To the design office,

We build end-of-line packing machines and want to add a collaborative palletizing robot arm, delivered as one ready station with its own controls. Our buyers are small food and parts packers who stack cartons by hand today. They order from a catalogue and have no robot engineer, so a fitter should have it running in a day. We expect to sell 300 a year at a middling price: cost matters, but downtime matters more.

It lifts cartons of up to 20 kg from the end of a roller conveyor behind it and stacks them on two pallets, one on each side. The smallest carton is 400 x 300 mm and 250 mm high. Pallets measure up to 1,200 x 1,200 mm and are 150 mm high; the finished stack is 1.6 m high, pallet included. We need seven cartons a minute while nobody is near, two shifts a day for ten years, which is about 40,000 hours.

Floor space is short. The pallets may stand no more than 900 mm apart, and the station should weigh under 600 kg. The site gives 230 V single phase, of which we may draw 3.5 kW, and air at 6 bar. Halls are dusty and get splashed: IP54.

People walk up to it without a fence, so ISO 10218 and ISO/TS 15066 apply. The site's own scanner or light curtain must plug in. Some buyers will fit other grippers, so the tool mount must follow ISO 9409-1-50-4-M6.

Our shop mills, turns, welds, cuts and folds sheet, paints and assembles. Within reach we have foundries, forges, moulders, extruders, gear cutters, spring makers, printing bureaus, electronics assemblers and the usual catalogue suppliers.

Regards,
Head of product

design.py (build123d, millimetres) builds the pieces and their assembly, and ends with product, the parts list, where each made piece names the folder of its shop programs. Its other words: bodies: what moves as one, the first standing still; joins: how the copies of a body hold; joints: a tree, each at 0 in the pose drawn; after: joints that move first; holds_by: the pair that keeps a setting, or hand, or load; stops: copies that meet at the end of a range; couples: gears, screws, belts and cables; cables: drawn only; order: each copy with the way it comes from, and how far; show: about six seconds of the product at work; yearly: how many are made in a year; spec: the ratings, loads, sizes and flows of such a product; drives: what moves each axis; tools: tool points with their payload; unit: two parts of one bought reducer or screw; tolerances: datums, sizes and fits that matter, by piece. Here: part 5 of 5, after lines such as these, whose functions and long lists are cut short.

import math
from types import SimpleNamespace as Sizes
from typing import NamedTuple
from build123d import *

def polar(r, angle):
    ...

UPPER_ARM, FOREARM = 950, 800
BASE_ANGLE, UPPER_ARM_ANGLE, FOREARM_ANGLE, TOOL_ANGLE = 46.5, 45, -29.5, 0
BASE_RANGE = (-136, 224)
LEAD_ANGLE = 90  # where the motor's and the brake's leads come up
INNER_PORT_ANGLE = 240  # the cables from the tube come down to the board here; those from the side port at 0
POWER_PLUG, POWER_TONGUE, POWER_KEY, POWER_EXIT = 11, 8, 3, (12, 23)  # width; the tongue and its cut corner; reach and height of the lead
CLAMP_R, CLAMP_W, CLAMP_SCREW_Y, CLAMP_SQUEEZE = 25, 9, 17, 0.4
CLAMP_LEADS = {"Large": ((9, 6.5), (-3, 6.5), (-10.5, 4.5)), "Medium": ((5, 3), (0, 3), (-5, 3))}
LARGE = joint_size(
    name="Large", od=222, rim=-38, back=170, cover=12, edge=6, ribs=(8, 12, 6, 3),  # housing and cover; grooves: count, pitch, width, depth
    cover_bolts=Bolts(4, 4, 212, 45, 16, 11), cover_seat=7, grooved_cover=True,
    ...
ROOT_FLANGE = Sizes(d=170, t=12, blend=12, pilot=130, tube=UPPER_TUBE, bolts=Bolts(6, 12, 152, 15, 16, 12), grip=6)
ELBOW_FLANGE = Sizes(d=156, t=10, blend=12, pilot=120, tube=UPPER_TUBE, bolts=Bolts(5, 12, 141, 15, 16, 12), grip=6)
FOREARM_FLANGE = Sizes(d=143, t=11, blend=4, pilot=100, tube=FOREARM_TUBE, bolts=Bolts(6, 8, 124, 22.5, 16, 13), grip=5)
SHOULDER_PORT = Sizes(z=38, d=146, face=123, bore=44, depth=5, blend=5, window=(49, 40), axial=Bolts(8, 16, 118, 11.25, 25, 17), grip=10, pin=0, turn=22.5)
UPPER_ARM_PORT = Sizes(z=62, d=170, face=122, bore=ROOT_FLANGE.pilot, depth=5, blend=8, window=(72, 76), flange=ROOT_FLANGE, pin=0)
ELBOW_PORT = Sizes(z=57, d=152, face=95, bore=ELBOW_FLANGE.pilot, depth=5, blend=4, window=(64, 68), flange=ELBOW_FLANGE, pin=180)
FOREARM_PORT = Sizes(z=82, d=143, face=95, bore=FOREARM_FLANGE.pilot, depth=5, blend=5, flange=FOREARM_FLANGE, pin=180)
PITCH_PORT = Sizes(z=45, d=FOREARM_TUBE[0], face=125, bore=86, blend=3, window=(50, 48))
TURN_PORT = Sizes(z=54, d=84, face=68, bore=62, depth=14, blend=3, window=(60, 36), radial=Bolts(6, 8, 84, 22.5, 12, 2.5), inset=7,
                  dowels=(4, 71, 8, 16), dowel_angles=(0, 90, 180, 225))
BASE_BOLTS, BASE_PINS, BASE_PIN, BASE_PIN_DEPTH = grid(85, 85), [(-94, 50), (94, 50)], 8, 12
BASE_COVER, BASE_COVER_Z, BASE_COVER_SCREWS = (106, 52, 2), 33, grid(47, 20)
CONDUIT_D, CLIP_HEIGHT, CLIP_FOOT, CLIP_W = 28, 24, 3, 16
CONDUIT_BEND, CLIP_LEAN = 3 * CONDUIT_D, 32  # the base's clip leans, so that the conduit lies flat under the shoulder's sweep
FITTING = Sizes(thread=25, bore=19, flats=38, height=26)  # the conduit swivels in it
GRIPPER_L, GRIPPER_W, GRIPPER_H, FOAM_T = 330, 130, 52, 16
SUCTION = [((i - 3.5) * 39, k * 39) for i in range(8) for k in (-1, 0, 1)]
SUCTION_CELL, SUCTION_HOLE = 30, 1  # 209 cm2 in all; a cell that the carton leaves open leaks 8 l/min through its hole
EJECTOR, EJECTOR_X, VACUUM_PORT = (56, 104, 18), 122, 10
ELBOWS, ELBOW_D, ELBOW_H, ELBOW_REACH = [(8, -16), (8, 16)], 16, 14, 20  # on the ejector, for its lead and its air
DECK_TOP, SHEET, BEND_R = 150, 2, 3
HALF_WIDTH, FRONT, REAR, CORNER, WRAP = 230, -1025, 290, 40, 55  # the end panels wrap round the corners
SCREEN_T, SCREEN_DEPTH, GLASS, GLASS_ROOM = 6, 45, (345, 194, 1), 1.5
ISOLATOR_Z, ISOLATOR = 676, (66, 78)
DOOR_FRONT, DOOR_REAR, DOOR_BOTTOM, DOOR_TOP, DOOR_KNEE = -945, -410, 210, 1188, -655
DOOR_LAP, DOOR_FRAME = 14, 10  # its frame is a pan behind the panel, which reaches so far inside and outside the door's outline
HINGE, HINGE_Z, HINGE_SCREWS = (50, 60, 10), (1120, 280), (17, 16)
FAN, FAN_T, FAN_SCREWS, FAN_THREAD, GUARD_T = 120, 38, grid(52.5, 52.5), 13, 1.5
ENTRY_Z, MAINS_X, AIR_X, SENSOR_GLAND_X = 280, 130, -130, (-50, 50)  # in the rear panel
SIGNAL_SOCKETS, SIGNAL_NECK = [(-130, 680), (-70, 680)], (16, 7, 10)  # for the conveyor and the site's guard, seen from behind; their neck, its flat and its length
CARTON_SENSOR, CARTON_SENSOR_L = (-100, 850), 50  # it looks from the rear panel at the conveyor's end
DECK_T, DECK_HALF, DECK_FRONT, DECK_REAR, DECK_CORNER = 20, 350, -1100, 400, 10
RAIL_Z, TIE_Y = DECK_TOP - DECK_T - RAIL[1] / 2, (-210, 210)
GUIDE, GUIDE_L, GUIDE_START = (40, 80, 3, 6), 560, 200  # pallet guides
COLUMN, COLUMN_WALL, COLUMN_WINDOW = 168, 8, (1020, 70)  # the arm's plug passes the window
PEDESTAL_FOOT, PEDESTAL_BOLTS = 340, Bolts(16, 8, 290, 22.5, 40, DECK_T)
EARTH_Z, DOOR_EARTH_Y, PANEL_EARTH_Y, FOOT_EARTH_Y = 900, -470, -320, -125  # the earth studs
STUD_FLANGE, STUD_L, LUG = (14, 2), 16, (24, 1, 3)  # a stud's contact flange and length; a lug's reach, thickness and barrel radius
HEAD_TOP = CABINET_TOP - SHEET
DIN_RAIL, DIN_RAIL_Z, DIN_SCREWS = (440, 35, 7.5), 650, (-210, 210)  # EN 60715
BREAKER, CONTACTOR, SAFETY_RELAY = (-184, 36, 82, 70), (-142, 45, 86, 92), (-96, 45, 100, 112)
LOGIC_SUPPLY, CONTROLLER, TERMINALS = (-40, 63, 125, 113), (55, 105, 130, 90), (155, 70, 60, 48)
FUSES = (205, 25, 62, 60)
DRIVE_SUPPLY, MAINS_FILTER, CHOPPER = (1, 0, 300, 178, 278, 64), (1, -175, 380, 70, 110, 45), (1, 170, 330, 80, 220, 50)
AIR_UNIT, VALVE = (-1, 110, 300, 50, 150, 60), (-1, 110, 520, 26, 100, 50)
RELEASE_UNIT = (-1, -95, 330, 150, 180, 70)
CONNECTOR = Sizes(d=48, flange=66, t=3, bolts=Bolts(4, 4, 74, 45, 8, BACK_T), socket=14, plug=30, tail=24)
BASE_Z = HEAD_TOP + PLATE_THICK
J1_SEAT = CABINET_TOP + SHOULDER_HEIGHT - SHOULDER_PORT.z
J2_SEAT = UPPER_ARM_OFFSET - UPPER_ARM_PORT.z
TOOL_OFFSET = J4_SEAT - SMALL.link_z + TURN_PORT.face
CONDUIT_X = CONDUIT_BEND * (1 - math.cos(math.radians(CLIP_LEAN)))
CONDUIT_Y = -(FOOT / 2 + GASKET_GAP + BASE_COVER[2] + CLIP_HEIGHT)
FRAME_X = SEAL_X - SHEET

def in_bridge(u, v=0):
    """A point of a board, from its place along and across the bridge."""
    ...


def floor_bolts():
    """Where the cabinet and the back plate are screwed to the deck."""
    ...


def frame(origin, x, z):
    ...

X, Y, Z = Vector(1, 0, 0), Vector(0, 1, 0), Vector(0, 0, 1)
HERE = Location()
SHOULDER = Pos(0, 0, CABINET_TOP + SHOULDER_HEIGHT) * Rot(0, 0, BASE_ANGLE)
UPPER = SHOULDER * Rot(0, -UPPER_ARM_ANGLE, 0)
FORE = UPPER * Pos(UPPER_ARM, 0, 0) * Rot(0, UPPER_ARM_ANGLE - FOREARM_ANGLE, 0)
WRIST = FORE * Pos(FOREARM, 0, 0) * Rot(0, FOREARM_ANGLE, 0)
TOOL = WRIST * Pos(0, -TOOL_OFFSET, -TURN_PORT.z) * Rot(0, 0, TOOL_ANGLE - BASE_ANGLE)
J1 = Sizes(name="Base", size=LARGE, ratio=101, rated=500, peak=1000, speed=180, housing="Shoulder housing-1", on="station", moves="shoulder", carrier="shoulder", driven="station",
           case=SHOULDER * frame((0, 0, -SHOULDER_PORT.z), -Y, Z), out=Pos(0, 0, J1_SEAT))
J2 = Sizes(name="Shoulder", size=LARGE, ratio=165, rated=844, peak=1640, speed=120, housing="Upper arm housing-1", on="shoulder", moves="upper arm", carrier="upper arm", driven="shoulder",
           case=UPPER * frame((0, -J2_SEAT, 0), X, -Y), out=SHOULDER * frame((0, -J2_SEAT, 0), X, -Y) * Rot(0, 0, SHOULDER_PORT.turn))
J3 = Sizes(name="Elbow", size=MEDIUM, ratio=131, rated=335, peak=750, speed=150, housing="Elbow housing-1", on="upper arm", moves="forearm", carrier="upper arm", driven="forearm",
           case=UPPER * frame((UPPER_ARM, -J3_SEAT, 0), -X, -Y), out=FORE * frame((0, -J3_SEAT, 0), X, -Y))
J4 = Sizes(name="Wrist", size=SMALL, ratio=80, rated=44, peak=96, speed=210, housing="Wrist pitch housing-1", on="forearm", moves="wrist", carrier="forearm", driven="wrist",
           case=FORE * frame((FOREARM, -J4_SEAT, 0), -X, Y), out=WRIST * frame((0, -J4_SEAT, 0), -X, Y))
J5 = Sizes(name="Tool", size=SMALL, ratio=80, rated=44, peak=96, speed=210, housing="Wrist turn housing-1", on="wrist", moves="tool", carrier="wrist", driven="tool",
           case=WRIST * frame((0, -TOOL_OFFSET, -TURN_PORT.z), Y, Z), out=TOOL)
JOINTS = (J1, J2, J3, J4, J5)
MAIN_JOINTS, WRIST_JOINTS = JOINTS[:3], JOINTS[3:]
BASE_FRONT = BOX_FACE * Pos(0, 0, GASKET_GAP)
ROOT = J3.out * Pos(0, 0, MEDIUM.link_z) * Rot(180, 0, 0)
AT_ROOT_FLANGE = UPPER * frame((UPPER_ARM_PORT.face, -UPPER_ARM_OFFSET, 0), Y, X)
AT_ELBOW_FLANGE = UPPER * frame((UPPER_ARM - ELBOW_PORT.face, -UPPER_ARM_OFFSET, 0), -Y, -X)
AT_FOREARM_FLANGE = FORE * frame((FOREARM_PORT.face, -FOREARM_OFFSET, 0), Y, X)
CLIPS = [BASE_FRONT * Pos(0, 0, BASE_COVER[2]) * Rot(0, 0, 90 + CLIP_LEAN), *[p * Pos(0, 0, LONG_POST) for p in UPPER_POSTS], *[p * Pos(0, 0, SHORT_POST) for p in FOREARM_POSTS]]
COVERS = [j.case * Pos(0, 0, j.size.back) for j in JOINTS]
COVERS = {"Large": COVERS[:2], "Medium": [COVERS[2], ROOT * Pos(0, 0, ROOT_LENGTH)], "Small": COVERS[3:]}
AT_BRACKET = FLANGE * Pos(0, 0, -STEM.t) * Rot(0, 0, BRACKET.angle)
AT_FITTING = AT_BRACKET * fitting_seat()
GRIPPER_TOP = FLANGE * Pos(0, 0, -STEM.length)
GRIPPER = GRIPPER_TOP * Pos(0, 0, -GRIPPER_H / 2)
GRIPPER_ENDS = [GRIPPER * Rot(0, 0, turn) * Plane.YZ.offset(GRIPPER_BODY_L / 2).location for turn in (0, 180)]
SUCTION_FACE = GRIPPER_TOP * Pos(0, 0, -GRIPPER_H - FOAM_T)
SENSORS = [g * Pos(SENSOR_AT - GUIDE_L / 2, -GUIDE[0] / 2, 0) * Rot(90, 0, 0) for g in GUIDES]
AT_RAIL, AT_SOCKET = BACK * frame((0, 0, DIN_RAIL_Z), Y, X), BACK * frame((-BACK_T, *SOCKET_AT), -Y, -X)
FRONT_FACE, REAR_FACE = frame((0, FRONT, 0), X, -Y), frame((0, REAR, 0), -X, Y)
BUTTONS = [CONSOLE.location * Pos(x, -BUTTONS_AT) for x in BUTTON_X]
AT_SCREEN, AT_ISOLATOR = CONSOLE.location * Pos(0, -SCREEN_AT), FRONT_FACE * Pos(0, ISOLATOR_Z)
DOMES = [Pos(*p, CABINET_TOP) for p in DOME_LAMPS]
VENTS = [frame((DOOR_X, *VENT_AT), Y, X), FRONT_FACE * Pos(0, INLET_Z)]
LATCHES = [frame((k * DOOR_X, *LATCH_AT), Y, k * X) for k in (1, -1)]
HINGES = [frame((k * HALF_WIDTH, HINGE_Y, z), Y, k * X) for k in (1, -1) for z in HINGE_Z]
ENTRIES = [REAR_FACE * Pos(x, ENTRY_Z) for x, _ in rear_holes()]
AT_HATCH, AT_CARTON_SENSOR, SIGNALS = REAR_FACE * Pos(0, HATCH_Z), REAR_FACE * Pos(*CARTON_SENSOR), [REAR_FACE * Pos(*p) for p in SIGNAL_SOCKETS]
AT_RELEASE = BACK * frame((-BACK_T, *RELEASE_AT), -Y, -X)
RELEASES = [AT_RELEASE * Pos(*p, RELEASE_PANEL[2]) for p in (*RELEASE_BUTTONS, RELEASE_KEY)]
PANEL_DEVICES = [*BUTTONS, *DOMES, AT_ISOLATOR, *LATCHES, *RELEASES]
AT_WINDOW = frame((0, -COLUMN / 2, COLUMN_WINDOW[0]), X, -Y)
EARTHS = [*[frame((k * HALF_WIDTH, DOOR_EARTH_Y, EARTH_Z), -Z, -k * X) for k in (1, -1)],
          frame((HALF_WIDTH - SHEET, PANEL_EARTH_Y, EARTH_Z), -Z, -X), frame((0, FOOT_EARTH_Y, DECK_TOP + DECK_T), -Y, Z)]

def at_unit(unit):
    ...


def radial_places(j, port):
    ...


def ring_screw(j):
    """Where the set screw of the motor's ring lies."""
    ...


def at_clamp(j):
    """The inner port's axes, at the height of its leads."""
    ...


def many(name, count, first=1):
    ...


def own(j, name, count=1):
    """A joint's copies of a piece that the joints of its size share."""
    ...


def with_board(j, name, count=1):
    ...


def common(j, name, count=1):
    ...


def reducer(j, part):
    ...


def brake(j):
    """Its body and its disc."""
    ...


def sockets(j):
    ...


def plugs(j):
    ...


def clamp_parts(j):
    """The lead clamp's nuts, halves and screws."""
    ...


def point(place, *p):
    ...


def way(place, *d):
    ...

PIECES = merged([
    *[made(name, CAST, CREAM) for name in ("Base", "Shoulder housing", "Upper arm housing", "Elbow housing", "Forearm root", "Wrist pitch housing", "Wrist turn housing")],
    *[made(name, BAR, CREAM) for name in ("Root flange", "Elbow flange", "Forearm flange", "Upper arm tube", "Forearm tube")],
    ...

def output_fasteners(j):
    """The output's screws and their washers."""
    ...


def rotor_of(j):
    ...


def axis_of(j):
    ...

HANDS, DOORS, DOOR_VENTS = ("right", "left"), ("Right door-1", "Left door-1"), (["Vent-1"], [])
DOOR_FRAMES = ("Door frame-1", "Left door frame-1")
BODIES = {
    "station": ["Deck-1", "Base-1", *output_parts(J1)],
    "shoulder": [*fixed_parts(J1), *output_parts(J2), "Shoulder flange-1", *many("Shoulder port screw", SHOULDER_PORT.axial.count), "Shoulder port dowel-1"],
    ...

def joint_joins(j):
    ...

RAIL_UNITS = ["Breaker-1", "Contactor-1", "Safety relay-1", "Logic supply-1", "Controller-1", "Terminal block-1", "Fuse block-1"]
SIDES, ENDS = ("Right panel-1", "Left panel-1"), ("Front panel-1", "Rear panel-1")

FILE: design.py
# A cycle swings the moment at the upper arm's root seam by 610 N m, 7.5 MPa on the whole wall. On its backing (FAT 25) that is over 70 million cycles, 140,000 hours.
WELDS = [  # MIG on the frame and pedestal, TIG on the cabinet and the aluminium, spot welds on frames and stiffeners, stud welds for the earths
    *[(rail, "Deck-1") for name in ("Side rail", "End rail", "Tie rail") for rail in many(name, 2)],
    *[(side, rail) for side in many("Side rail", 2) for rail in many("End rail", 2) + many("Tie rail", 2)], *zip(many("Pallet stop", 2), many("Side rail", 2)),
    *[(guide, "End rail-1") for guide in many("Pallet guide", 2)], *zip(many("Outrigger pad", 2), many("Pallet guide", 2)), ("Column-1", "Pedestal foot-1"), ("Column-1", "Pedestal head-1"),
    *[(gusset, "Back plate-1") for gusset in many("Back gusset", 2)], *zip(many("Earth stud", 4), (*DOORS, "Right panel-1", "Pedestal foot-1")),
    *[(side, end) for side in SIDES for end in ENDS], *[(wall, "Top panel-1") for wall in SIDES + ENDS], *zip(DOOR_FRAMES, SIDES),
    *zip(many("Door stiffener", 2), DOORS), *[(SIDES[k // 4], nut_) for k, nut_ in enumerate(many("Weld nut", 8))],
    *[(seam, f"{link} tube-1") for link in ("Upper arm", "Forearm") for seam in many(f"{link} seam", 2)],
    ("Hatch frame-1", "Rear panel-1"), ("Root flange-1", "Upper arm tube-1"), ("Elbow flange-1", "Upper arm tube-1"), ("Forearm flange-1", "Forearm tube-1"), ("Wrist pitch housing-1", "Forearm tube-1"), ("Tool stem-1", "Stem foot-1")]
JOINS = [*[join for j in JOINTS for join in joint_joins(j)], *[[*pair, "weld"] for pair in WELDS],
         *[[unit, "Top-hat rail-1", "snap"] for unit in RAIL_UNITS], ["Column grommet-1", "Column-1", "snap"], ["Conduit sleeve-1", "Pedestal head-1", "glue"],
         ["Plate trim-1", "Mounting plate-1", "glue"],
         ["Vent-1", "Right door-1", "snap"], ["Vent-2", "Front panel-1", "snap"], ["Screen glass-1", "Glass tape-1", "glue"], ["Glass tape-1", "Screen-1", "glue"],
         *[[seal, frame_, "glue"] for seal, frame_ in zip(many("Door seal", 2), DOOR_FRAMES)], ["Foam pad-1", "Gripper body-1", "glue"],
         *[[pin, "Pedestal head-1", "press"] for pin in many("Base dowel", 2)], ["Tool dowel-1", "Tool flange-1", "press"],
         ["Shoulder port dowel-1", J1.housing, "press"], *[[pin, J5.housing, "press"] for pin in many("Wrist port dowel", 4)],
         *[[pin, housing, "press"] for pin, housing in zip(many("Tube dowel", 3), (J2.housing, J3.housing, "Forearm root-1"))]]


# ---------------------------------------------------------------- order of assembly
def put(names, place=None, travel=0):
    """A step: the copies come along the z of place, from its + side, or its - side if travel is negative."""
    names = [names] if isinstance(names, str) else list(names)
    return {"put": names, **({"from": way(place, 0, 0, math.copysign(1, travel)), "travel": abs(travel)} if place else {})}


def put_round(names, place, *moves):
    """A step with several straight moves, given in the axes of place, from the copies' seat outward."""
    return {**put(names), "path": [way(place, *move) for move in moves]}


def fit_ring(name, place, points, lift):
    """Screws round a tube or a barrel: each comes in from the side, and a long ball-end bit, leaning 8 degrees, drives it."""
    return [put_round(screw_, place, (0, 0, lift), (*p, 0)) for screw_, p in zip(many(name, len(points)), points)]


def group(name, steps, place, travel):
    return [{"group": name, "steps": steps}, put(f"@{name}", place, travel)]


def fit_motor_ring(j):
    """It goes down to its shoulder and is locked on the bench, where its screw lies open."""
    return [put(own(j, "motor encoder ring"), j.case, 40), put(common(j, "Motor ring screw"), ring_screw(j), 25)]


def fit_clamp(j):
    """The leads are threaded, plugged in and laid in the lower half; the screws draw the upper half down on them."""
    _, halves, screws = clamp_parts(j)
    return [put(part, j.case, 30) for part in (*halves, screws) if part]


def fit_heat_path(j):
    at = j.case
    return [put(common(j, "Heat block spacer", 2), at, 10), {**put(common(j, "Gap filler")), "in_place": "poured"}, put(own(j, "heat block"), at, 20),
            put(common(j, "Heat block screw", 2), at, -20), put(common(j, "Heat pad"), at, 10)] if j in MAIN_JOINTS else []


def fit_joint(j):
    """The drive is built on the bench and goes into the housing from the front; the electronics follow from the back."""
    s, at, name = j.size, j.case, j.name.lower()
    shaft = [put(own(j, "rotor shaft")), put(own(j, "rotor"), at, 90), put(own(j, "inner ring") + own(j, "outer ring"), at, 50)]
    case = [put(own(j, "motor case")), put(own(j, "stator"), at, -100)]
    drive = [put(reducer(j, "case") + reducer(j, "output") + reducer(j, "input")), put(own(j, "cable tube"), at, -200), put(own(j, "output dowel"), at, -30),
             *group(f"{name} shaft", shaft, at, 120), put(own(j, "shaft screw", s.in_bolts.count), at, 120), put(own(j, "wave washer"), at, 70), *group(f"{name} motor", case, at, 160),
             put(own(j, "holding screw", s.hold_bolts.count), at, -40), put(brake(j), at, 70), put(own(j, "brake screw", s.brake_bolts.count), at, 60), *fit_motor_ring(j)]
    board = [put(with_board(j, "driver board")), put(common(j, "Motor read head"), at, -10), put(common(j, "Output read head"), at, 10), put(sockets(j), at, 15), *fit_heat_path(j)]
    plate = [put(own(j, "cable plate")), *[put(nut_, at, -10) for nut_ in clamp_parts(j)[0]], put(own(j, "tube bush"), at, 10)]
    return [put(own(j, "flange dowel"), at, -70), *group(f"{name} drive", drive, at, -210), put(own(j, "flange screw", s.flange_bolts.count), at, -70), put(own(j, "lip seal"), at, -20),
            put(common(j, "Board standoff", 3), at, 60), *group(f"{name} board", board, at, 50), put(with_board(j, "plate standoff", 3), at, 50),
            put(own(j, "output encoder ring"), at, 40), *group(f"{name} plate", plate, at, 40), put(common(j, "Plate screw", 3), at, 30), put(plugs(j), at, 40), *fit_clamp(j)]


def fit_output(j, link):
    screws, washers = output_fasteners(j)
    captive = [step for k, (screw_, washer) in enumerate(zip(screws, washers), 1)
               for step in group(f"{j.name.lower()} output screw {k}", [put(screw_), put(washer, j.case, 40)], j.case, -190)]
    return [put(link, j.case, -40), *(captive or [put(screws, j.case, -190)])]


def fit_radial(j, port, name):
    return [put(screw_, place, 40) for screw_, place in zip(many(name, port.radial.count), radial_places(j, port))]


def weld_tube(link, place, near, far):
    first, second = many(f"{link} seam", 2)
    return [put(f"{link} tube-1"), put(first, place, -20), put(near, place, -20), put(second, place, 20), put(far, place, 20)]


def fit_covers():
    for size, places in COVERS.items():
        for k, place in enumerate(places, 1):
            yield from group(f"{size.lower()} cover {k}", [put(f"{size} cover-{k}"), put(f"{size} O-ring-{k}", place, -10)], place, 30)
            yield put(many(f"{size} cover screw", 4, 4 * k - 3), place, 25)


def fit_device(k, names):
    return [put(names, PANEL_DEVICES[k], 60), put(f"Panel nut-{k + 1}", PANEL_DEVICES[k], -55)]


def fit_earth(k):
    return [put(f"Earth {name}-{k + 1}", EARTHS[k], 25) for name in ("stud", "lug", "nut")]


def fit_door(k):
    """The door is built on the bench, hooked in by its cam and swung shut."""
    out, side, leaves = LATCHES[k], 1 - 2 * k, many("Cabinet leaf", 2, 2 * k + 1) + many("Door leaf", 2, 2 * k + 1)
    steps = [put(DOORS[k]), put(f"Door stiffener-{k + 1}", out, -30), *fit_earth(k), *fit_device(8 + k, [f"Latch-{k + 1}", f"Latch barrel-{k + 1}"]),
             put(f"Latch cam-{k + 1}", out, -20), put(f"Cam screw-{k + 1}", out, -20),
             put(leaves, out, 20), put(many("Door leaf screw", 4, 4 * k + 1), out, -20), *[put(vent, out, 30) for vent in DOOR_VENTS[k]]]
    swing = {"at": [side * FRAME_X, DOOR_FRONT + DOOR_LAP, 0], "axis": [0, 0, -side], "angle": 4}
    return [put(f"Door seal-{k + 1}", out, 40), {"group": f"{HANDS[k]} door", "steps": steps}, {**put_round(f"@{HANDS[k]} door", out, (22, 0, 0), (0, 0, 60)), "turn": swing},
            put(many("Cabinet leaf screw", 4, 4 * k + 1), out, 25)]


def fit_cabinet_screws():
    """The sides' go in through the doorways, the rear's from outside."""
    sides = [put_round(screw_, HERE, (0, 0, 130), (math.copysign(300, x), 0, 0)) for screw_, (x, _) in zip(many("Cabinet screw", 6), floor_bolts()[0])]
    return [*sides, put(many("Cabinet screw", 2, 7), HERE, 30)]


FACING_X, FACING_Y = frame((0, 0, 0), Y, X), frame((0, 0, 0), X, Y)
# Each weldment is welded and coated before anything is screwed to it; the cables are threaded as each link goes on.
# The arm's cables end in a 0.8 m tail with the plug: it is fed down the column as the base comes down, drawn out of the window and mated through the left door.
ORDER = [
    put("Deck-1"), put(many("Side rail", 2), HERE, -90), put(many("End rail", 2), HERE, -90), put(many("Tie rail", 2), HERE, -90),
    put("Pallet stop-1", FACING_X, 30), put("Pallet stop-2", FACING_X, -30),
    put(many("Pallet guide", 2), FACING_Y, 50), put(many("Outrigger pad", 2), HERE, 30), put(many("Levelling foot", 6) + many("Foot pad", 6), HERE, -190), put(many("Foot nut", 6), HERE, 45),
    put(many("Pallet sensor", 2), FACING_Y, -60), put(many("Sensor nut", 2), FACING_Y, 20),
    *group("pedestal", [put("Pedestal foot-1"), put("Column-1", HERE, 30), put("Pedestal head-1", HERE, 30), *fit_earth(3),
                        put("Column grommet-1", AT_WINDOW, 20), put("Conduit sleeve-1", HERE, -25)], HERE, 50),
    *fit_ring("Pedestal screw", HERE, PEDESTAL_BOLTS.points, 70),
    *group("back plate", [put("Back plate-1"), put(many("Back gusset", 2), FACING_X, -20), put("Top-hat rail-1", FACING_X, 20), put(many("Rail screw", 2), FACING_X, 20),
                          *[put(unit, FACING_X, 20) for unit in RAIL_UNITS],
                          put(["Drive supply-1", "Mains filter-1", "Braking chopper-1"], FACING_X, 30), put(many("Unit screw", 6), FACING_X, 20),
                          put(["Air regulator-1", "Air valve-1", "Brake release unit-1"], FACING_X, -30), put(many("Unit screw", 6, 7), FACING_X, -20),
                          *group("release panel", [put("Release panel-1"), *[step for k, name in enumerate([*many("Release button", 5), "Release key switch-1"], 10)
                                                                             for step in fit_device(k, name)]], AT_RELEASE, 30),
                          put(many("Release panel screw", 4), AT_RELEASE, 20),
                          put("Base socket-1", AT_SOCKET, 40), put(many("Socket screw", 4), AT_SOCKET, 30)], HERE, 50),
    put(many("Back plate screw", 4), HERE, 30),
    *group("cabinet", [
        put("Front panel-1"), put(SIDES, FACING_Y, 30), *fit_earth(2), put(many("Weld nut", 4), FACING_X, -20), put(many("Weld nut", 4, 5), FACING_X, 20),
        put(DOOR_FRAMES[0], FACING_X, -30), put(DOOR_FRAMES[1], FACING_X, 30), put("Rear panel-1", FACING_Y, 30), put("Hatch frame-1", FACING_Y, -20),
        put("Top panel-1", HERE, 30),
        put(["Conveyor socket-1", "Guard socket-1", "Carton sensor-1"], REAR_FACE, 60), put([*many("Signal socket nut", 2), "Sensor nut-3"], REAR_FACE, -55),
        put(["Screen-1", "Glass tape-1", "Screen glass-1"], AT_SCREEN, 60), put(many("Screen nut", 4), AT_SCREEN, -15),
        *[step for k, names in enumerate((["Stop button-1", "Stop head-1"], ["Power lamp-1", "Lamp lens-1"], "Start button-1", "Push button-1", "Push button-2",
                                          ["Dome lamp-1", "Left dome-1"], ["Dome lamp-2", "Right dome-1"])) for step in fit_device(k, names)],
        put(["Isolator-1", "Isolator knob-1"], AT_ISOLATOR, 60), *[put_round(name, HERE, (0, 70, 0), (0, 0, -700)) for name in ("Panel nut-8", "Isolator contacts-1")],
        *group("inlet", [put("Vent-2"), put("Fan-1", VENTS[1], -20), put("Fan guard-1", VENTS[1], -20), put(many("Fan screw", 4), VENTS[1], -55)], VENTS[1], 70),
        put(["Mains gland-1", "Air inlet-1", *many("Sensor gland", 2)], REAR_FACE, 20),
        put_round(["Mains gland nut-1", "Air inlet nut-1", *many("Sensor gland nut", 2)], HERE, (0, -60, 0), (0, 0, -200))], HERE, 1120),
    *fit_cabinet_screws(), put(many("Top screw", 6), HERE, 20),
    put("Hatch gasket-1", AT_HATCH, 20), put("Hatch-1", AT_HATCH, 20), put(many("Hatch screw", 8), AT_HATCH, 20),
    put(many("Base dowel", 2), HERE, 30), put("Mounting plate-1", HERE, 30), put("Plate trim-1", HERE, 20),
    *group("base and shoulder", [
        put(J1.housing), put("Shoulder port dowel-1", J2.out, 25), put("Shoulder flange-1", J2.out, 25), put(many("Shoulder port screw", SHOULDER_PORT.axial.count), J2.out, 45),
        *group("shoulder joint", [put(J2.housing), *fit_joint(J2), put("Tube dowel-1", AT_ROOT_FLANGE, 20)], J2.case, 40),
        put_round(own(J2, "output screw", LARGE.out_bolts.count), J1.case, (-140, 0, 0), (0, 0, 200)), *fit_joint(J1), *fit_output(J1, "Base-1")], HERE, 80),
    *fit_ring("Base screw", HERE, BASE_BOLTS, 55), put("Base plug-1", AT_SOCKET, 60), *fit_door(0), *fit_door(1),
    put("Base gasket-1", BASE_FRONT, 20),
    *group("base cover", [put("Base cover-1"), put("Conduit clip-1", BASE_FRONT, 20), put("Clip screw-1", BASE_FRONT, 50), put("Clip nut-1", BASE_FRONT, -15)], BASE_FRONT, 20),
    put(many("Base cover screw", 4), BASE_FRONT, 20),
    *group("upper arm tube", weld_tube("Upper arm", AT_ROOT_FLANGE, "Root flange-1", "Elbow flange-1"), AT_ROOT_FLANGE, 20),
    *fit_ring("Root flange screw", AT_ROOT_FLANGE, ROOT_FLANGE.bolts.points, 40),
    *group("elbow joint", [put(J3.housing), *fit_joint(J3), put("Tube dowel-2", AT_ELBOW_FLANGE, 20)], AT_ELBOW_FLANGE, -20),
    *fit_ring("Elbow flange screw", AT_ELBOW_FLANGE, ELBOW_FLANGE.bolts.points, 40),
    *fit_output(J3, "Forearm root-1"), put("Tube dowel-3", AT_FOREARM_FLANGE, 20),
    *group("forearm", [*weld_tube("Forearm", AT_FOREARM_FLANGE, "Forearm flange-1", J4.housing), *fit_joint(J4), *fit_output(J4, "Wrist flange-1")], AT_FOREARM_FLANGE, 20),
    *fit_ring("Forearm flange screw", AT_FOREARM_FLANGE, FOREARM_FLANGE.bolts.points, 40),
    *group("tool joint", [put(J5.housing), put(many("Wrist port dowel", 4), J4.out, 25), *fit_joint(J5), *fit_output(J5, "Tool flange-1"), put("Tool dowel-1", TOOL, -20)], J4.case, -30),
    *fit_radial(J5, TURN_PORT, "Wrist port screw"),
    *group("stem", [put("Tool stem-1"), put("Stem foot-1", TOOL, -20)], TOOL, -20), put(many("Stem screw", 2), TOOL, -30),
    {"group": "conduit end", "steps": [put("Conduit bracket-1"), put("Conduit fitting-1", AT_FITTING, 20), put("Conduit fitting nut-1", AT_FITTING, -15)]},
    put_round("@conduit end", AT_BRACKET, (0, 0, -15), (70, 0, 0)), put(many("Bracket screw", 2), TOOL, -30),
    *group("gripper", [put("Gripper body-1"),
                       *[step for k, end in enumerate(GRIPPER_ENDS) for step in (put(f"End gasket-{k + 1}", end, 10), put(f"End cap-{k + 1}", end, 10), put(many("End cap screw", 4, 4 * k + 1), end, 25))],
                       put("Foam pad-1", TOOL, -20), *group("ejector", [put("Ejector-1"), put(many("Ejector elbow", 2), TOOL, 15), put("Ejector O-ring-1", TOOL, -10)], TOOL, 20), put(many("Ejector screw", 2), TOOL, 40)], TOOL, -20),
    put(many("Gripper screw", 4), TOOL, 30),
    put(many("Long post", 2), UPPER, 20), put(many("Conduit clip", 2, 2), UPPER, 20), put(many("Long post screw", 2), UPPER, 100),
    put(many("Short post", 2), FORE, 20), put(many("Conduit clip", 2, 4), FORE, 20), put(many("Short post screw", 2), FORE, 90),
    *[put_round(band_, clip, (20, 0, 0)) for band_, clip in zip(many("Clip band", 5), CLIPS)], *fit_covers()]


# ---------------------------------------------------------------- cables
def cable(d, finish, *corners):
    """A cable through (body, point) corners, bent at each to a little over three diameters' radius."""
    points, through = [Vector(p) for _, p in corners], []
    ways = [(b - a).normalized() for a, b in zip(points, points[1:])]
    for k, (body, _) in enumerate(corners):
        before, after = ways[max(k - 1, 0)], ways[min(k, len(ways) - 1)]
        lead = 3.1 * d * math.tan(math.radians(before.get_angle(after) / 2))
        for spot, heading in [(points[k] - before * lead, before), (points[k] + after * lead, after)] if lead > 0.1 else [(points[k], after)]:
            if not through or (spot - Vector(through[-1][1])).length > 1:
                through.append([body, [round(v, 2) for v in spot], [round(v, 4) for v in heading]])
    return {"d": d, "finish": finish, "through": through}


def via(body, place, *points):
    return [(body, point(place, *p)) for p in points]


def fixed(*points):
    return via("station", HERE, *points)


def socket_z(s):
    return s.board_top + s.board.socket_h


def angled(j, core):
    """Plus and minus leave the main boards level, from a right-angle plug."""
    return j in MAIN_JOINTS and core < 3


def from_outer_port(j, core, d, y, z):
    """From the board over its edge, and down between motor case and housing to the height z."""
    s, port = j.size, j.size.board.outer_port
    if angled(j, core):
        top, over = s.board_top + POWER_EXIT[1], port[core]
        start = [(port[0] + POWER_EXIT[0], over, top)]
    else:
        top, over = socket_z(s) + 3.1 * d, y
        start = [(port[0], port[core], socket_z(s)), (port[0], port[core], top)]
    return via(j.carrier, j.case, *start, *[(math.sqrt(s.lead_way ** 2 - side ** 2), side, height) for side, height in ((over, top), (y, z))])


def from_inner_port(j, core, d, y):
    """From a wrist's board over the cable plate, and down into the cable tube."""
    s, port = j.size, j.size.board.inner_port
    top = max(socket_z(s) + 3.1 * d, s.tube_end + 6)
    return via(j.carrier, j.case * Rot(0, 0, INNER_PORT_ANGLE), (port[0], port[core], socket_z(s)), (port[0], port[core], top), (0, y, top))


def through_clamp(j, core):
    """From a main board through the clamp, and down into the cable tube, along which the lead takes up the joint's twist."""
    b, (y, d) = j.size.board, CLAMP_LEADS[j.size.name][core - 1]
    port = b.outlet if j is J3 and core < 3 else b.inner_port
    start = [(port[0], port[core], z) for z in (b.socket_h - POWER_EXIT[1], 0)]
    if core == 3:
        start.append((CLAMP_R + CLAMP_W, y, 0))
    elif j is not J3:
        start = [(port[0] - POWER_EXIT[0], y, 0)]
    return via(j.carrier, at_clamp(j), *start, (-d / 2, y, 0))


def joint_to_joint(core, finish):
    """One of the three leads (plus, minus, bus) on its five ways from the base's plug to the tool joint."""
    def sized(power, bus):
        return (bus if core == 3 else power), (core - 2) * (power + 0.3)
    d, y = sized(6.5, 4.5)
    plug, window = point(AT_SOCKET, -y, 0, CONNECTOR.socket + CONNECTOR.plug), COLUMN_WINDOW[0]
    tail = fixed(plug, [y - 120, *plug[1:]], [y - 120, -330, window], [y, -200, window], [y, 0, window], [y, 0, J1_SEAT + LARGE.out_z])
    yield cable(d, finish, *tail, *through_clamp(J1, core)[::-1])
    yield cable(d, finish, *from_outer_port(J1, core, d, y, SHOULDER_PORT.z), *via("shoulder", J1.case, (J2_SEAT + LARGE.out_z, 0, SHOULDER_PORT.z + 1.4 * y)), *through_clamp(J2, core)[::-1])
    d, y = sized(5, 4.5)
    yield cable(d, finish, *from_outer_port(J2, core, d, y, UPPER_ARM_PORT.z), *via("upper arm", J2.case, (UPPER_ARM / 2, 0, UPPER_ARM_PORT.z + 4 * y)),
                *from_outer_port(J3, core, d, y, ELBOW_PORT.z)[::-1])
    d, y = sized(3, 3)
    yield cable(d, finish, *through_clamp(J3, core), *via("forearm", ROOT, (0, y, 0), (0, y, FOREARM_PORT.z), (FOREARM / 2, 0, FOREARM_PORT.z + 4 * y)),
                *from_outer_port(J4, core, d, y, PITCH_PORT.z)[::-1])
    yield cable(d, finish, *from_inner_port(J4, core, d, y), *via("wrist", J5.case, (TURN_PORT.face, y, TURN_PORT.z)), *from_outer_port(J5, core, d, y, TURN_PORT.z)[::-1])


def motor_leads(j):
    """Three phases, the brake's pair and the thermistor's, each up through its notch and over to its plug."""
    s, b = j.size, j.size.board
    d, hole, z, (_, length, height) = 0.38 * s.lead_hole, Vector(*polar(s.lead_r, LEAD_ANGLE)), socket_z(s), b.motor_socket
    winding, plug = s.stack_end + s.overhang, in_bridge(b.phases[0], -length / 2)

    def lead(size, finish, *corners):
        return cable(round(size, 1), finish, *via(j.carrier, j.case, *corners))
    for k, finish in enumerate(("brown rubber", "yellow rubber", "blue rubber")):
        start, top = tuple(hole + Vector(*polar(0.6 * d, 180 + 120 * k)))[:2], s.board_top + height + (k + 1) * b.phase_step
        yield lead(d, finish, (*start, winding), (*start, top), (*plug, top))
    start, socket = polar(b.brake_lead, -LEAD_ANGLE), polar(*b.brake_socket)
    yield lead(2, "black rubber", (*start, s.brake_end), (*start, z + 7), (*socket, z + 7), (*socket, z))
    if j in MAIN_JOINTS:
        start, socket = (s.lead_hole / 2 - 1, hole.Y), polar(*b.probe_socket)
        yield lead(1.5, "white rubber", (*start, winding), (*start, z + 5), (*socket, z + 5), (*socket, z))


def on_rail(unit, end, shift=0, row=25):
    """A terminal on the upper (1) or lower (-1) end of a unit on the rail."""
    return point(AT_RAIL, unit[0] + shift, end * unit[2] / 2, row)


def earth_way(k):
    return on_rail(TERMINALS, 1, 14 * k - 28, 12)


def fuse_way(k):
    return on_rail(FUSES, -1, 6 * k - 9, 35)


def on_unit(unit, end, shift=0):
    return point(at_unit(unit), shift, end * unit[4] / 2, 25)


def off(p, x=0, y=0, z=0):
    return [p[0] + x, p[1] + y, p[2] + z]


def jumper(d, finish, a, b, z):
    """From one terminal to another, across at the height z."""
    return cable(d, finish, *fixed(a, [*a[:2], z], [*b[:2], z], b))


def to_rail(d, place, depth, terminal, z):
    """From the back of a fitting, across at the height z, and down on a terminal."""
    back, clear = point(place, 0, 0, -depth), point(place, 0, 0, -depth - 30)
    return cable(d, "grey rubber", *fixed(back, clear, [*terminal[:2], z], terminal))


def to_socket(d, finish, terminal, y, z):
    """From an upper terminal into the tail of the arm's socket."""
    tail = point(AT_SOCKET, y, z, -CONNECTOR.tail)
    return cable(d, finish, *fixed(terminal, off(terminal, z=40), [75, terminal[1], tail[2] - 35], [75, *tail[1:]], tail))


def release_lead(k):
    """From the back of a release button or the key switch, down behind their panel to the release unit."""
    back = point(RELEASES[k], 5 if k < 3 else -5, 0, -36)
    x, _, z = on_unit(RELEASE_UNIT, 1)
    return cable(4, "grey rubber", *fixed(back, [x, *back[1:]], [x, back[1], z]))


def from_rear(d, place, depth, lane, terminal, z):
    """From the back of a fitting in the rear panel, past the column in a lane, and at the height z across to a terminal."""
    back = point(place, 0, 0, -depth)
    return cable(d, "grey rubber", *fixed(back, off(back, y=-40), [lane, 100, z], [lane, terminal[1], z], [*terminal[:2], z], terminal))


def along_floor(d, finish, start, lane, terminal, *lead_in):
    """Along the cabinet's floor in a lane, and up to a lower terminal."""
    z = DECK_TOP + 50
    return cable(d, finish, *fixed(start, *lead_in, [lane, lead_in[-1][1] - 90, z], [lane, terminal[1], z], [lane, terminal[1], terminal[2] - 45], off(terminal, z=-45), terminal))


def fan_lead(finish, terminal, drop):
    return cable(2, finish, *fixed(point(VENTS[1], FAN / 2, -drop, -35), point(VENTS[1], 100, -drop, -35), off(terminal, 75, -470, -45 - drop), off(terminal, 75, z=-45 - drop),
                                   off(terminal, z=-45 - drop), terminal))


def earth_lead(k, body, run, z, *corners):
    """From its own way of the terminal block, across at the height z, and straight into its lug over the length run."""
    terminal, (reach, t, r) = earth_way(k + 1), LUG
    height = STUD_FLANGE[1] + r + t / 4
    return cable(4, "yellow rubber", *fixed(terminal, [*terminal[:2], z], *corners), *via(body, EARTHS[k], (reach + run, 0, height), (reach, 0, height)))


def conduit():
    """The conduit is corrugated. Its far end swivels in the fitting on the stem's bracket, and its last loop takes up the turn of both wrist axes.

    It is drawn smooth, without the air tube and the lead inside it, and at the base as low as it lies under the shoulder's sweep
    """
    def clip(body, k, sense=1):
        return [[body, point(CLIPS[k], 0, 0, CLIP_HEIGHT), way(CLIPS[k], sense, 0, 0)]]

    def loop(body, place, *stations):
        return [[body, point(place, *p), way(place, *Vector(heading).normalized())] for p, heading in stations]
    level, bend = SHOULDER * Pos(*(SHOULDER.inverse() * FORE).position), BASE_Z + BASE_COVER_Z - polar(CONDUIT_BEND, CLIP_LEAN)[1]
    return {"d": CONDUIT_D, "finish": "black plastic", "through": [
        *loop("station", Pos(CONDUIT_X, CONDUIT_Y), ((0, 0, CONDUIT_FOOT), (0, 0, 1)), ((0, 0, bend), (0, 0, 1))), *clip("station", 0),
        *loop("station", Pos(CONDUIT_X, CONDUIT_Y, bend + CONDUIT_BEND), ((-CONDUIT_BEND, 0, 0), (-1, 0, 0))),
        *loop("shoulder", SHOULDER, ((-440, -160, -75), (0, -1, 0.3))),
        *loop("upper arm", SHOULDER, ((-235, -255, 50), (1, 0.05, 0.45))), *clip("upper arm", 1), *clip("upper arm", 2),
        *loop("upper arm", level, ((-160, -270, 110), (-0.4, -0.1, 1)), ((-260, -175, 215), (-0.2, 1, 0.2))),
        *loop("forearm", level, ((-90, -62, 205), (1, 0.05, -0.5))), *clip("forearm", 3), *clip("forearm", 4),
        *loop("forearm", WRIST, ((170, -55, 100), (1, 0, 0))), *loop("wrist", WRIST, ((335, -130, 70), (0.1, -1, -0.4))),
        *loop("tool", AT_FITTING, ((0, 0, FITTING.height), (0, 0, -1)), ((0, 0, 8), (0, 0, -1)))]}

def tool_lead(d, y, drop):
    """From the conduit's fitting, in a turn round the stem, to the ejector; all of it moves with the tool."""
    start = [["tool", point(AT_FITTING, drop - 4, 0, z), way(AT_FITTING, 0, 0, -1)] for z in (8, -12)]
    turn = [["tool", point(GRIPPER_TOP, *polar(52, a), z - drop), way(GRIPPER_TOP, *polar(1, a - 90), -0.15)] for a, z in ((-70, 56), (-160, 46), (-250, 36))]
    return {"d": d, "finish": "black rubber",
            "through": [*start, *turn, ["tool", point(GRIPPER_TOP, EJECTOR_X + ELBOWS[0][0] - ELBOW_REACH, y, EJECTOR[2] + ELBOW_H), way(GRIPPER_TOP, 1, 0, 0)]]}


CONDUIT_FOOT = HEAD_TOP - 60
OVER_RAIL, UNDER_RAIL = DECK_TOP + DIN_RAIL_Z + 110, DECK_TOP + DIN_RAIL_Z - 110
MAINS, ISOLATOR_BACK = point(ENTRIES[0], 0, 0, 60), FRONT + 45
AIR, BEHIND_GUIDES = point(ENTRIES[1], 0, 0, 18), DECK_REAR + GUIDE[0] + 30
# Supply rails
#   230 V 16 A: rear gland, isolator, C20 breaker, filter; from there to the logic supply, and through the contactor to the drive supply.
#   Earth: from the cord to the terminal block's earth ways, which clamp on the rail and so earth the back plate; from there a 4 mm2 lead each to the doors, the cabinet and the pedestal.
#   48 V 62 A: drive supply, which limits its current there, with the braking chopper beside it; terminal block, base socket, then from board to board in silicone cores of 10, 10 and 6 mm2,
#     and of 1.5 mm2 from the outlet on the elbow's board, behind that board's 20 A fuse. Each board feeds its brake through a 1 A fuse and makes its own 12 V and 3.3 V.
#     The controller keeps the five axes together under 3 kW.
#   24 V 10 A: logic supply and fuse block. Behind 4 A: the controller with screen, lamps, valves and sensors. Behind 2 A: the safety relay with contactor, torque-off lines and the release unit's charger.
#     Behind 1 A: the 24 V pins of the conveyor and guard sockets. Behind another 1 A: the fan, whose 0 V comes from the terminal block.
#   48 V 1 A, isolated: the release unit's battery. It is live only while the key switch is held, and through the safety relay's break contact, that is with the drives off.
# Drivers and inputs
#   Motors J1 to J3 (peak 96, 96 and 60 A): main driver board, three phase leads and a thermistor's pair each. J4 and J5 (peak 20 A): wrist driver board.
#   Brakes: two switches in series on each driver board, two-core lead; a suppressor diode makes them close fast. Encoders: two read heads soldered on each driver board.
#   Bus cable: CAN FD, the two torque-off lines and a release line for each brake, to every board. A board takes the first release line, and the next cable moves the others up by one.
#     A 120 ohm plug in the tool board's free socket ends the bus; it isn't drawn
#   Stop button: two channels to the safety relay. At once it tells the controller, which brakes the arm on its path and closes the brakes; 0.5 s later it drops the contactor and both torque-off lines.
#     Either line alone cuts the gate drivers' supply and the brake on every board, without the processor.
#     The air stays on and keeps the vacuum; if it fails, the ejector's non-return valve holds the vacuum while the pressure switch has the carton set down.
#   Speed, zone and force: each board has two processors. One reads the motor's ring, the other the output's ring, both read the phase currents, and either cuts the gate drive.
#     They compare angles and currents and report them to the safety relay, which stops the arm outside its zones, over its speed, or 140 N over the force that the path asks.
#   Guard socket: fused 24 V, two channels from the site's scanner, light curtain or gate, and two from a stop button outside the sweep; to the safety relay. Nothing is bridged.
#     Only while both guard channels say clear may the head pass 0.25 m/s, at which a carton brings 0.5 J into a chest (ISO/TS 15066: 1.6 J).
#   Carton sensor and conveyor socket (fused 24 V, run, ready, fault, the conveyor's own end sensor): the controller's ports.
#   Air: the cabinet's valve is the main shut-off and stays on, so the tube is live. Suction (normally open) and blow-off are switched at the ejector, through its five-core lead.
#   Release buttons, behind the locked left door: with the arm slung, one hand holds the key switch and the other a button, which opens one brake from the battery.
#   Screen, push buttons, lamps, pallet sensors, pressure switch, vacuum switch and the three air valves: the controller's ports. Fan: fuse block.
# In the cabinet the leads are tied in ducts, which aren't drawn
CABLES = [
    *joint_to_joint(1, "red rubber"), *joint_to_joint(2, "black rubber"), *joint_to_joint(3, "green rubber"),
    *[lead for j in JOINTS for lead in motor_leads(j)],
    conduit(), tool_lead(8, 16, 0), tool_lead(4, -16, 10),
    cable(12, "black rubber", *fixed(MAINS, [MAINS_X, -330, ENTRY_Z], [MAINS_X, ISOLATOR_BACK, ENTRY_Z], [MAINS_X, ISOLATOR_BACK, 480], [0, ISOLATOR_BACK, 480], [0, ISOLATOR_BACK, ISOLATOR_Z - 37])),
    jumper(9, "black rubber", [0, ISOLATOR_BACK, ISOLATOR_Z + 37], on_rail(BREAKER, 1), OVER_RAIL),
    cable(9, "black rubber", *fixed(on_rail(BREAKER, -1), on_unit(MAINS_FILTER, 1, -5))),
    jumper(7, "black rubber", on_unit(MAINS_FILTER, 1, 22), on_rail(CONTACTOR, -1, 14), UNDER_RAIL - 20),
    jumper(6, "black rubber", on_unit(MAINS_FILTER, 1, 10), on_rail(LOGIC_SUPPLY, -1), UNDER_RAIL - 50),
    jumper(7, "black rubber", on_rail(CONTACTOR, -1, -10), on_unit(DRIVE_SUPPLY, 1, -60), UNDER_RAIL),
    jumper(4, "yellow rubber", on_unit(MAINS_FILTER, 1, -25), on_rail(TERMINALS, -1, 28), UNDER_RAIL + 15),
    jumper(4, "yellow rubber", [15, ISOLATOR_BACK, ISOLATOR_Z + 37], earth_way(0), OVER_RAIL + 25),
    earth_lead(0, "right door", 280, OVER_RAIL - 30, [100, -500, OVER_RAIL - 30], [100, -500, 596]),  # both doors' leads hang in a loop, for the door's whole swing
    earth_lead(1, "left door", 280, OVER_RAIL + 25, [-100, -515, OVER_RAIL + 25], [-100, -515, 596]),
    earth_lead(2, "station", 60, OVER_RAIL - 45, [100, -440, OVER_RAIL - 45], [150, PANEL_EARTH_Y, 816]),
    earth_lead(3, "station", 110, OVER_RAIL - 55, [12, -380, OVER_RAIL - 55], [12, -380, 300]),
    jumper(7, "black rubber", on_unit(DRIVE_SUPPLY, 1, 75), on_unit(CHOPPER, 1), UNDER_RAIL - 60),
    *[jumper(6.5, finish, on_unit(DRIVE_SUPPLY, 1, y), on_rail(TERMINALS, -1, y - 55), UNDER_RAIL - y + 35) for finish, y in (("red rubber", 35), ("black rubber", 50))],
    jumper(7, "grey rubber", on_rail(LOGIC_SUPPLY, 1, 15), on_rail(FUSES, 1), OVER_RAIL - 15),
    jumper(5, "grey rubber", fuse_way(0), on_rail(CONTROLLER, -1, -45, 35), UNDER_RAIL + 20),
    jumper(5, "grey rubber", fuse_way(1), on_rail(SAFETY_RELAY, -1, 0, 35), UNDER_RAIL + 10),
    *[from_rear(2, socket, SIGNAL_NECK[2], lane, fuse_way(2), UNDER_RAIL) for socket, lane in zip(SIGNALS, (130, 115))],
    jumper(5, "grey rubber", on_rail(LOGIC_SUPPLY, 1, -15), on_rail(TERMINALS, 1, -25), OVER_RAIL),
    jumper(4, "grey rubber", on_rail(SAFETY_RELAY, 1, 5), on_rail(CONTROLLER, 1, -35), OVER_RAIL + 15),
    jumper(4, "grey rubber", on_rail(SAFETY_RELAY, 1, -5), on_rail(CONTACTOR, 1), OVER_RAIL - 15),
    to_socket(6.5, "red rubber", on_rail(TERMINALS, 1, 5), 7, -7), to_socket(6.5, "black rubber", on_rail(TERMINALS, 1, 20), -7, -7),
    to_socket(3.5, "green rubber", on_rail(CONTROLLER, 1, 45), 7, 8), to_socket(3.5, "yellow rubber", on_rail(SAFETY_RELAY, 1, 8, 45), 0, 14),
    jumper(4, "grey rubber", on_unit(RELEASE_UNIT, 1, 25), on_rail(SAFETY_RELAY, 1, -8, 45), OVER_RAIL + 25),
    cable(4, "grey rubber", *fixed(on_unit(RELEASE_UNIT, 1, 15), off(on_unit(RELEASE_UNIT, 1, 15), z=400), off(point(AT_SOCKET, -7, 8, -75), y=-280), point(AT_SOCKET, -7, 8, -75),
                                   point(AT_SOCKET, -7, 8, -CONNECTOR.tail))),
    *[release_lead(k) for k in range(len(RELEASES))],
    from_rear(6, SIGNALS[0], SIGNAL_NECK[2], 130, on_rail(CONTROLLER, 1, 30, 50), 1005), from_rear(4, AT_CARTON_SENSOR, CARTON_SENSOR_L, 100, on_rail(CONTROLLER, 1, 42, 50), 1015),
    from_rear(6, SIGNALS[1], SIGNAL_NECK[2], 115, on_rail(SAFETY_RELAY, 1, 0, 65), 1025),
    to_rail(5, BUTTONS[0], 48, on_rail(SAFETY_RELAY, 1), 990), to_rail(4, BUTTONS[1], 45, on_rail(CONTROLLER, 1, -25), 990),
    *[to_rail(4, place, 36, on_rail(CONTROLLER, 1, 8 * k - 17), 980 - 10 * k) for k, place in enumerate(BUTTONS[2:])],
    to_rail(6, AT_SCREEN, SCREEN_DEPTH, on_rail(CONTROLLER, 1, 8), 1040),
    *[to_rail(4, place, 22, on_rail(CONTROLLER, 1, 16 + 8 * k), 1090) for k, place in enumerate(DOMES)],
    fan_lead("red rubber", fuse_way(3), 0), fan_lead("black rubber", on_rail(TERMINALS, -1, 18), 3),
    *[along_floor(4, "grey rubber", point(sensor, 0, 0, -GUIDE[0] - 14), 160 + 15 * k, on_rail(CONTROLLER, -1, 10 + 15 * k), [sensor.position.X, BEHIND_GUIDES, RAIL_Z],
                  [x, BEHIND_GUIDES, RAIL_Z], [x, BEHIND_GUIDES, ENTRY_Z], [x, REAR - 60, ENTRY_Z], [190, REAR - 90, ENTRY_Z]) for k, (sensor, x) in enumerate(zip(SENSORS[::-1], SENSOR_GLAND_X))],
    *[cable(4, "grey rubber", *fixed(p, [*p[:2], 950 + 10 * k], [*on_rail(CONTROLLER, 1, 32 + 6 * k)[:2], 950 + 10 * k], on_rail(CONTROLLER, 1, 32 + 6 * k)))
      for k, p in enumerate((on_unit(VALVE, 1, 9), on_unit(AIR_UNIT, 1, 20)))],
    cable(4, "black rubber", *fixed(on_rail(CONTROLLER, 1, 50), off(on_rail(CONTROLLER, 1, 50), z=220), [CONDUIT_X + 7, CONDUIT_Y, 1085], [CONDUIT_X + 7, CONDUIT_Y, CONDUIT_FOOT])),
    # air: inlet, regulator, valve, conduit
    cable(10, "blue plastic", *fixed(AIR, [AIR_X, on_unit(AIR_UNIT, -1)[1], ENTRY_Z], [*on_unit(AIR_UNIT, -1)[:2], ENTRY_Z], on_unit(AIR_UNIT, -1))),
    cable(10, "blue plastic", *fixed(on_unit(AIR_UNIT, 1), on_unit(VALVE, -1))),
    cable(8, "black rubber", *fixed(on_unit(VALVE, 1, -5), [*on_unit(VALVE, 1, -5)[:2], 1110], [CONDUIT_X - 4, CONDUIT_Y, 1110], [CONDUIT_X - 4, CONDUIT_Y, CONDUIT_FOOT]))]


# ---------------------------------------------------------------- show
def go(x, y, z, turn, seconds):
    """The move that brings the suction face to (x, y, z), level and turned by so much."""
    radius = math.hypot(x, y)
    out, up = math.sqrt(radius ** 2 - TOOL_OFFSET ** 2), z + WRIST.position.Z - SUCTION_FACE.position.Z - SHOULDER.position.Z
    span, rise = math.hypot(out, up), math.degrees(math.atan2(up, out))
    base = (math.degrees(math.atan2(y, x) + math.asin(TOOL_OFFSET / radius)) - BASE_ANGLE - BASE_RANGE[0]) % 360 + BASE_RANGE[0]
    upper = rise + math.degrees(math.acos((UPPER_ARM ** 2 + span ** 2 - FOREARM ** 2) / (2 * UPPER_ARM * span))) - UPPER_ARM_ANGLE
    fore = rise - math.degrees(math.acos((FOREARM ** 2 + span ** 2 - UPPER_ARM ** 2) / (2 * FOREARM * span))) - FOREARM_ANGLE
    return {"move": {axis_of(j): round(angle, 1) for j, angle in zip(JOINTS, (base, upper, fore - upper, fore, turn - base))}, "seconds": seconds}


RIGHT_PALLET, CONVEYOR = (1100, -400), (100, 1250)
DWELL = 0.3  # blowing off fills the 0.9 Nl that free a carton in 0.27 s; sucking reaches 0.3 bar, twice the carton's load, as soon
# One cycle, at eight cartons a minute.
SHOW = [*[go(*RIGHT_PALLET, z, 0, seconds) for z, seconds in ((1250, 1.45), (900, 0.75), (900, DWELL), (1250, 0.55))],  # lays a carton on the right stack and blows it off
        *[go(*CONVEYOR, z, -90, seconds) for z, seconds in ((1300, 1.4), (1000, 0.5), (1000, DWELL), (1300, 0.75))],  # fetches the next, which it turns
        {"move": {axis_of(j): 0 for j in JOINTS}, "seconds": 1.3}]


# ---------------------------------------------------------------- tolerances
# The wrist's flange is screwed into its port, their four dowel holes are reamed through both, and the two are marked as a pair.
TOLERANCES = {"together": [["Wrist turn housing", "Wrist flange"]]}

product = {
    "name": "Collaborative carton palletizer",
    "yearly": 300,
    "pieces": PIECES,
    "bodies": BODIES,
    "joins": JOINS,
    "tolerances": TOLERANCES,
    # The axes have no hard stops. The controller keeps the arm off the cabinet and off itself, and within the conduit's slack; a range is one axis alone
    "joints": [*[{"name": axis_of(j), "type": "hinge", "on": j.on, "moves": j.moves, "at": point(j.case), "axis": way(j.case), "range": list(BASE_RANGE) if j is J1 else [-180, 180]} for j in JOINTS],
               *[{"name": rotor_of(j), "type": "hinge", "on": j.carrier, "moves": rotor_of(j), "at": point(j.case), "axis": way(j.case)} for j in JOINTS],
               *[{"name": f"{hand} lock", "type": "hinge", "on": f"{hand} door", "moves": f"{hand} lock", "at": point(LATCHES[k]), "axis": way(LATCHES[k]), "range": [0, 90],
                  "holds_by": [f"Latch barrel-{k + 1}", f"Latch-{k + 1}"]} for k, hand in enumerate(HANDS)],
               *[{"name": f"{hand} door", "type": "hinge", "on": "station", "moves": f"{hand} door", "at": point(HINGES[2 * k], 0, 0, HINGE[2]), "axis": way(HINGES[2 * k], 0, 1, 0), "range": [0, 180],
                  "after": {f"{hand} lock": 90}, "holds_by": [f"Latch cam-{k + 1}", DOOR_FRAMES[k]]} for k, hand in enumerate(HANDS)]],
    "stops": [{"joint": f"{hand} door", "at": 180, "between": [f"Door leaf-{2 * k + 1}", f"Cabinet leaf-{2 * k + 1}"]} for k, hand in enumerate(HANDS)],
    "couples": [{"follows": rotor_of(j), "drive": axis_of(j), "ratio": j.ratio if j.carrier == j.moves else -j.ratio, "between": reducer(j, "input") + reducer(j, "output"), "unit": True} for j in JOINTS],
    # With 20 kg at full reach, shoulder and elbow stay under their rated torque in every pose. With the head sideways, which palletizing doesn't ask, the wrist holds 69 N m, over rated and under peak.
    # The speeds are each axis's own, with the head empty. With a carton the controller keeps the head under 2 m/s and 4 m/s2, the swing's pull outward included:
    #   the carton's middle hangs 0.43 m under the wrist's axis, which then bears 38 N m, and the foam, which holds 1250 N, bears 80 N sideways.
    # The cycle asks at most 480, 1430 and 245 N m of base, shoulder and elbow (205, 600 and 145 N m r.m.s.) and 1.7 kW of the supply.
    # The brakes of shoulder, elbow and wrist hold over twice the most that weight asks; the base's stops the head at 7 m/s2, under the foam's grip.
    "drives": [{"joint": axis_of(j), "by": own(j, "stator") + own(j, "rotor"), "rated": j.rated, "peak": j.peak, "speed": j.speed, "brake": True} for j in JOINTS],
    "tools": [{"on": "Foam pad-1", "at": point(SUCTION_FACE), "payload_kg": 20}],
    "cables": CABLES,
    "order": ORDER,
    "show": SHOW,
    "spec": {"grams": 500000,
             "volts": 230, "watts": 3500,
             "ip": 54,  # a bead of sealant closes the cabinet's seams on the deck; it isn't drawn
             # The gripper's chamber lies 0.6 bar below the room's air, not above it
             "flows": [{"of": "air", "bar": 0.6, "in": point(GRIPPER, *SUCTION[1], 2 - GRIPPER_H / 2), "out": point(GRIPPER_TOP, EJECTOR_X, 0, -2), "bore": SUCTION_HOLE}]},
}
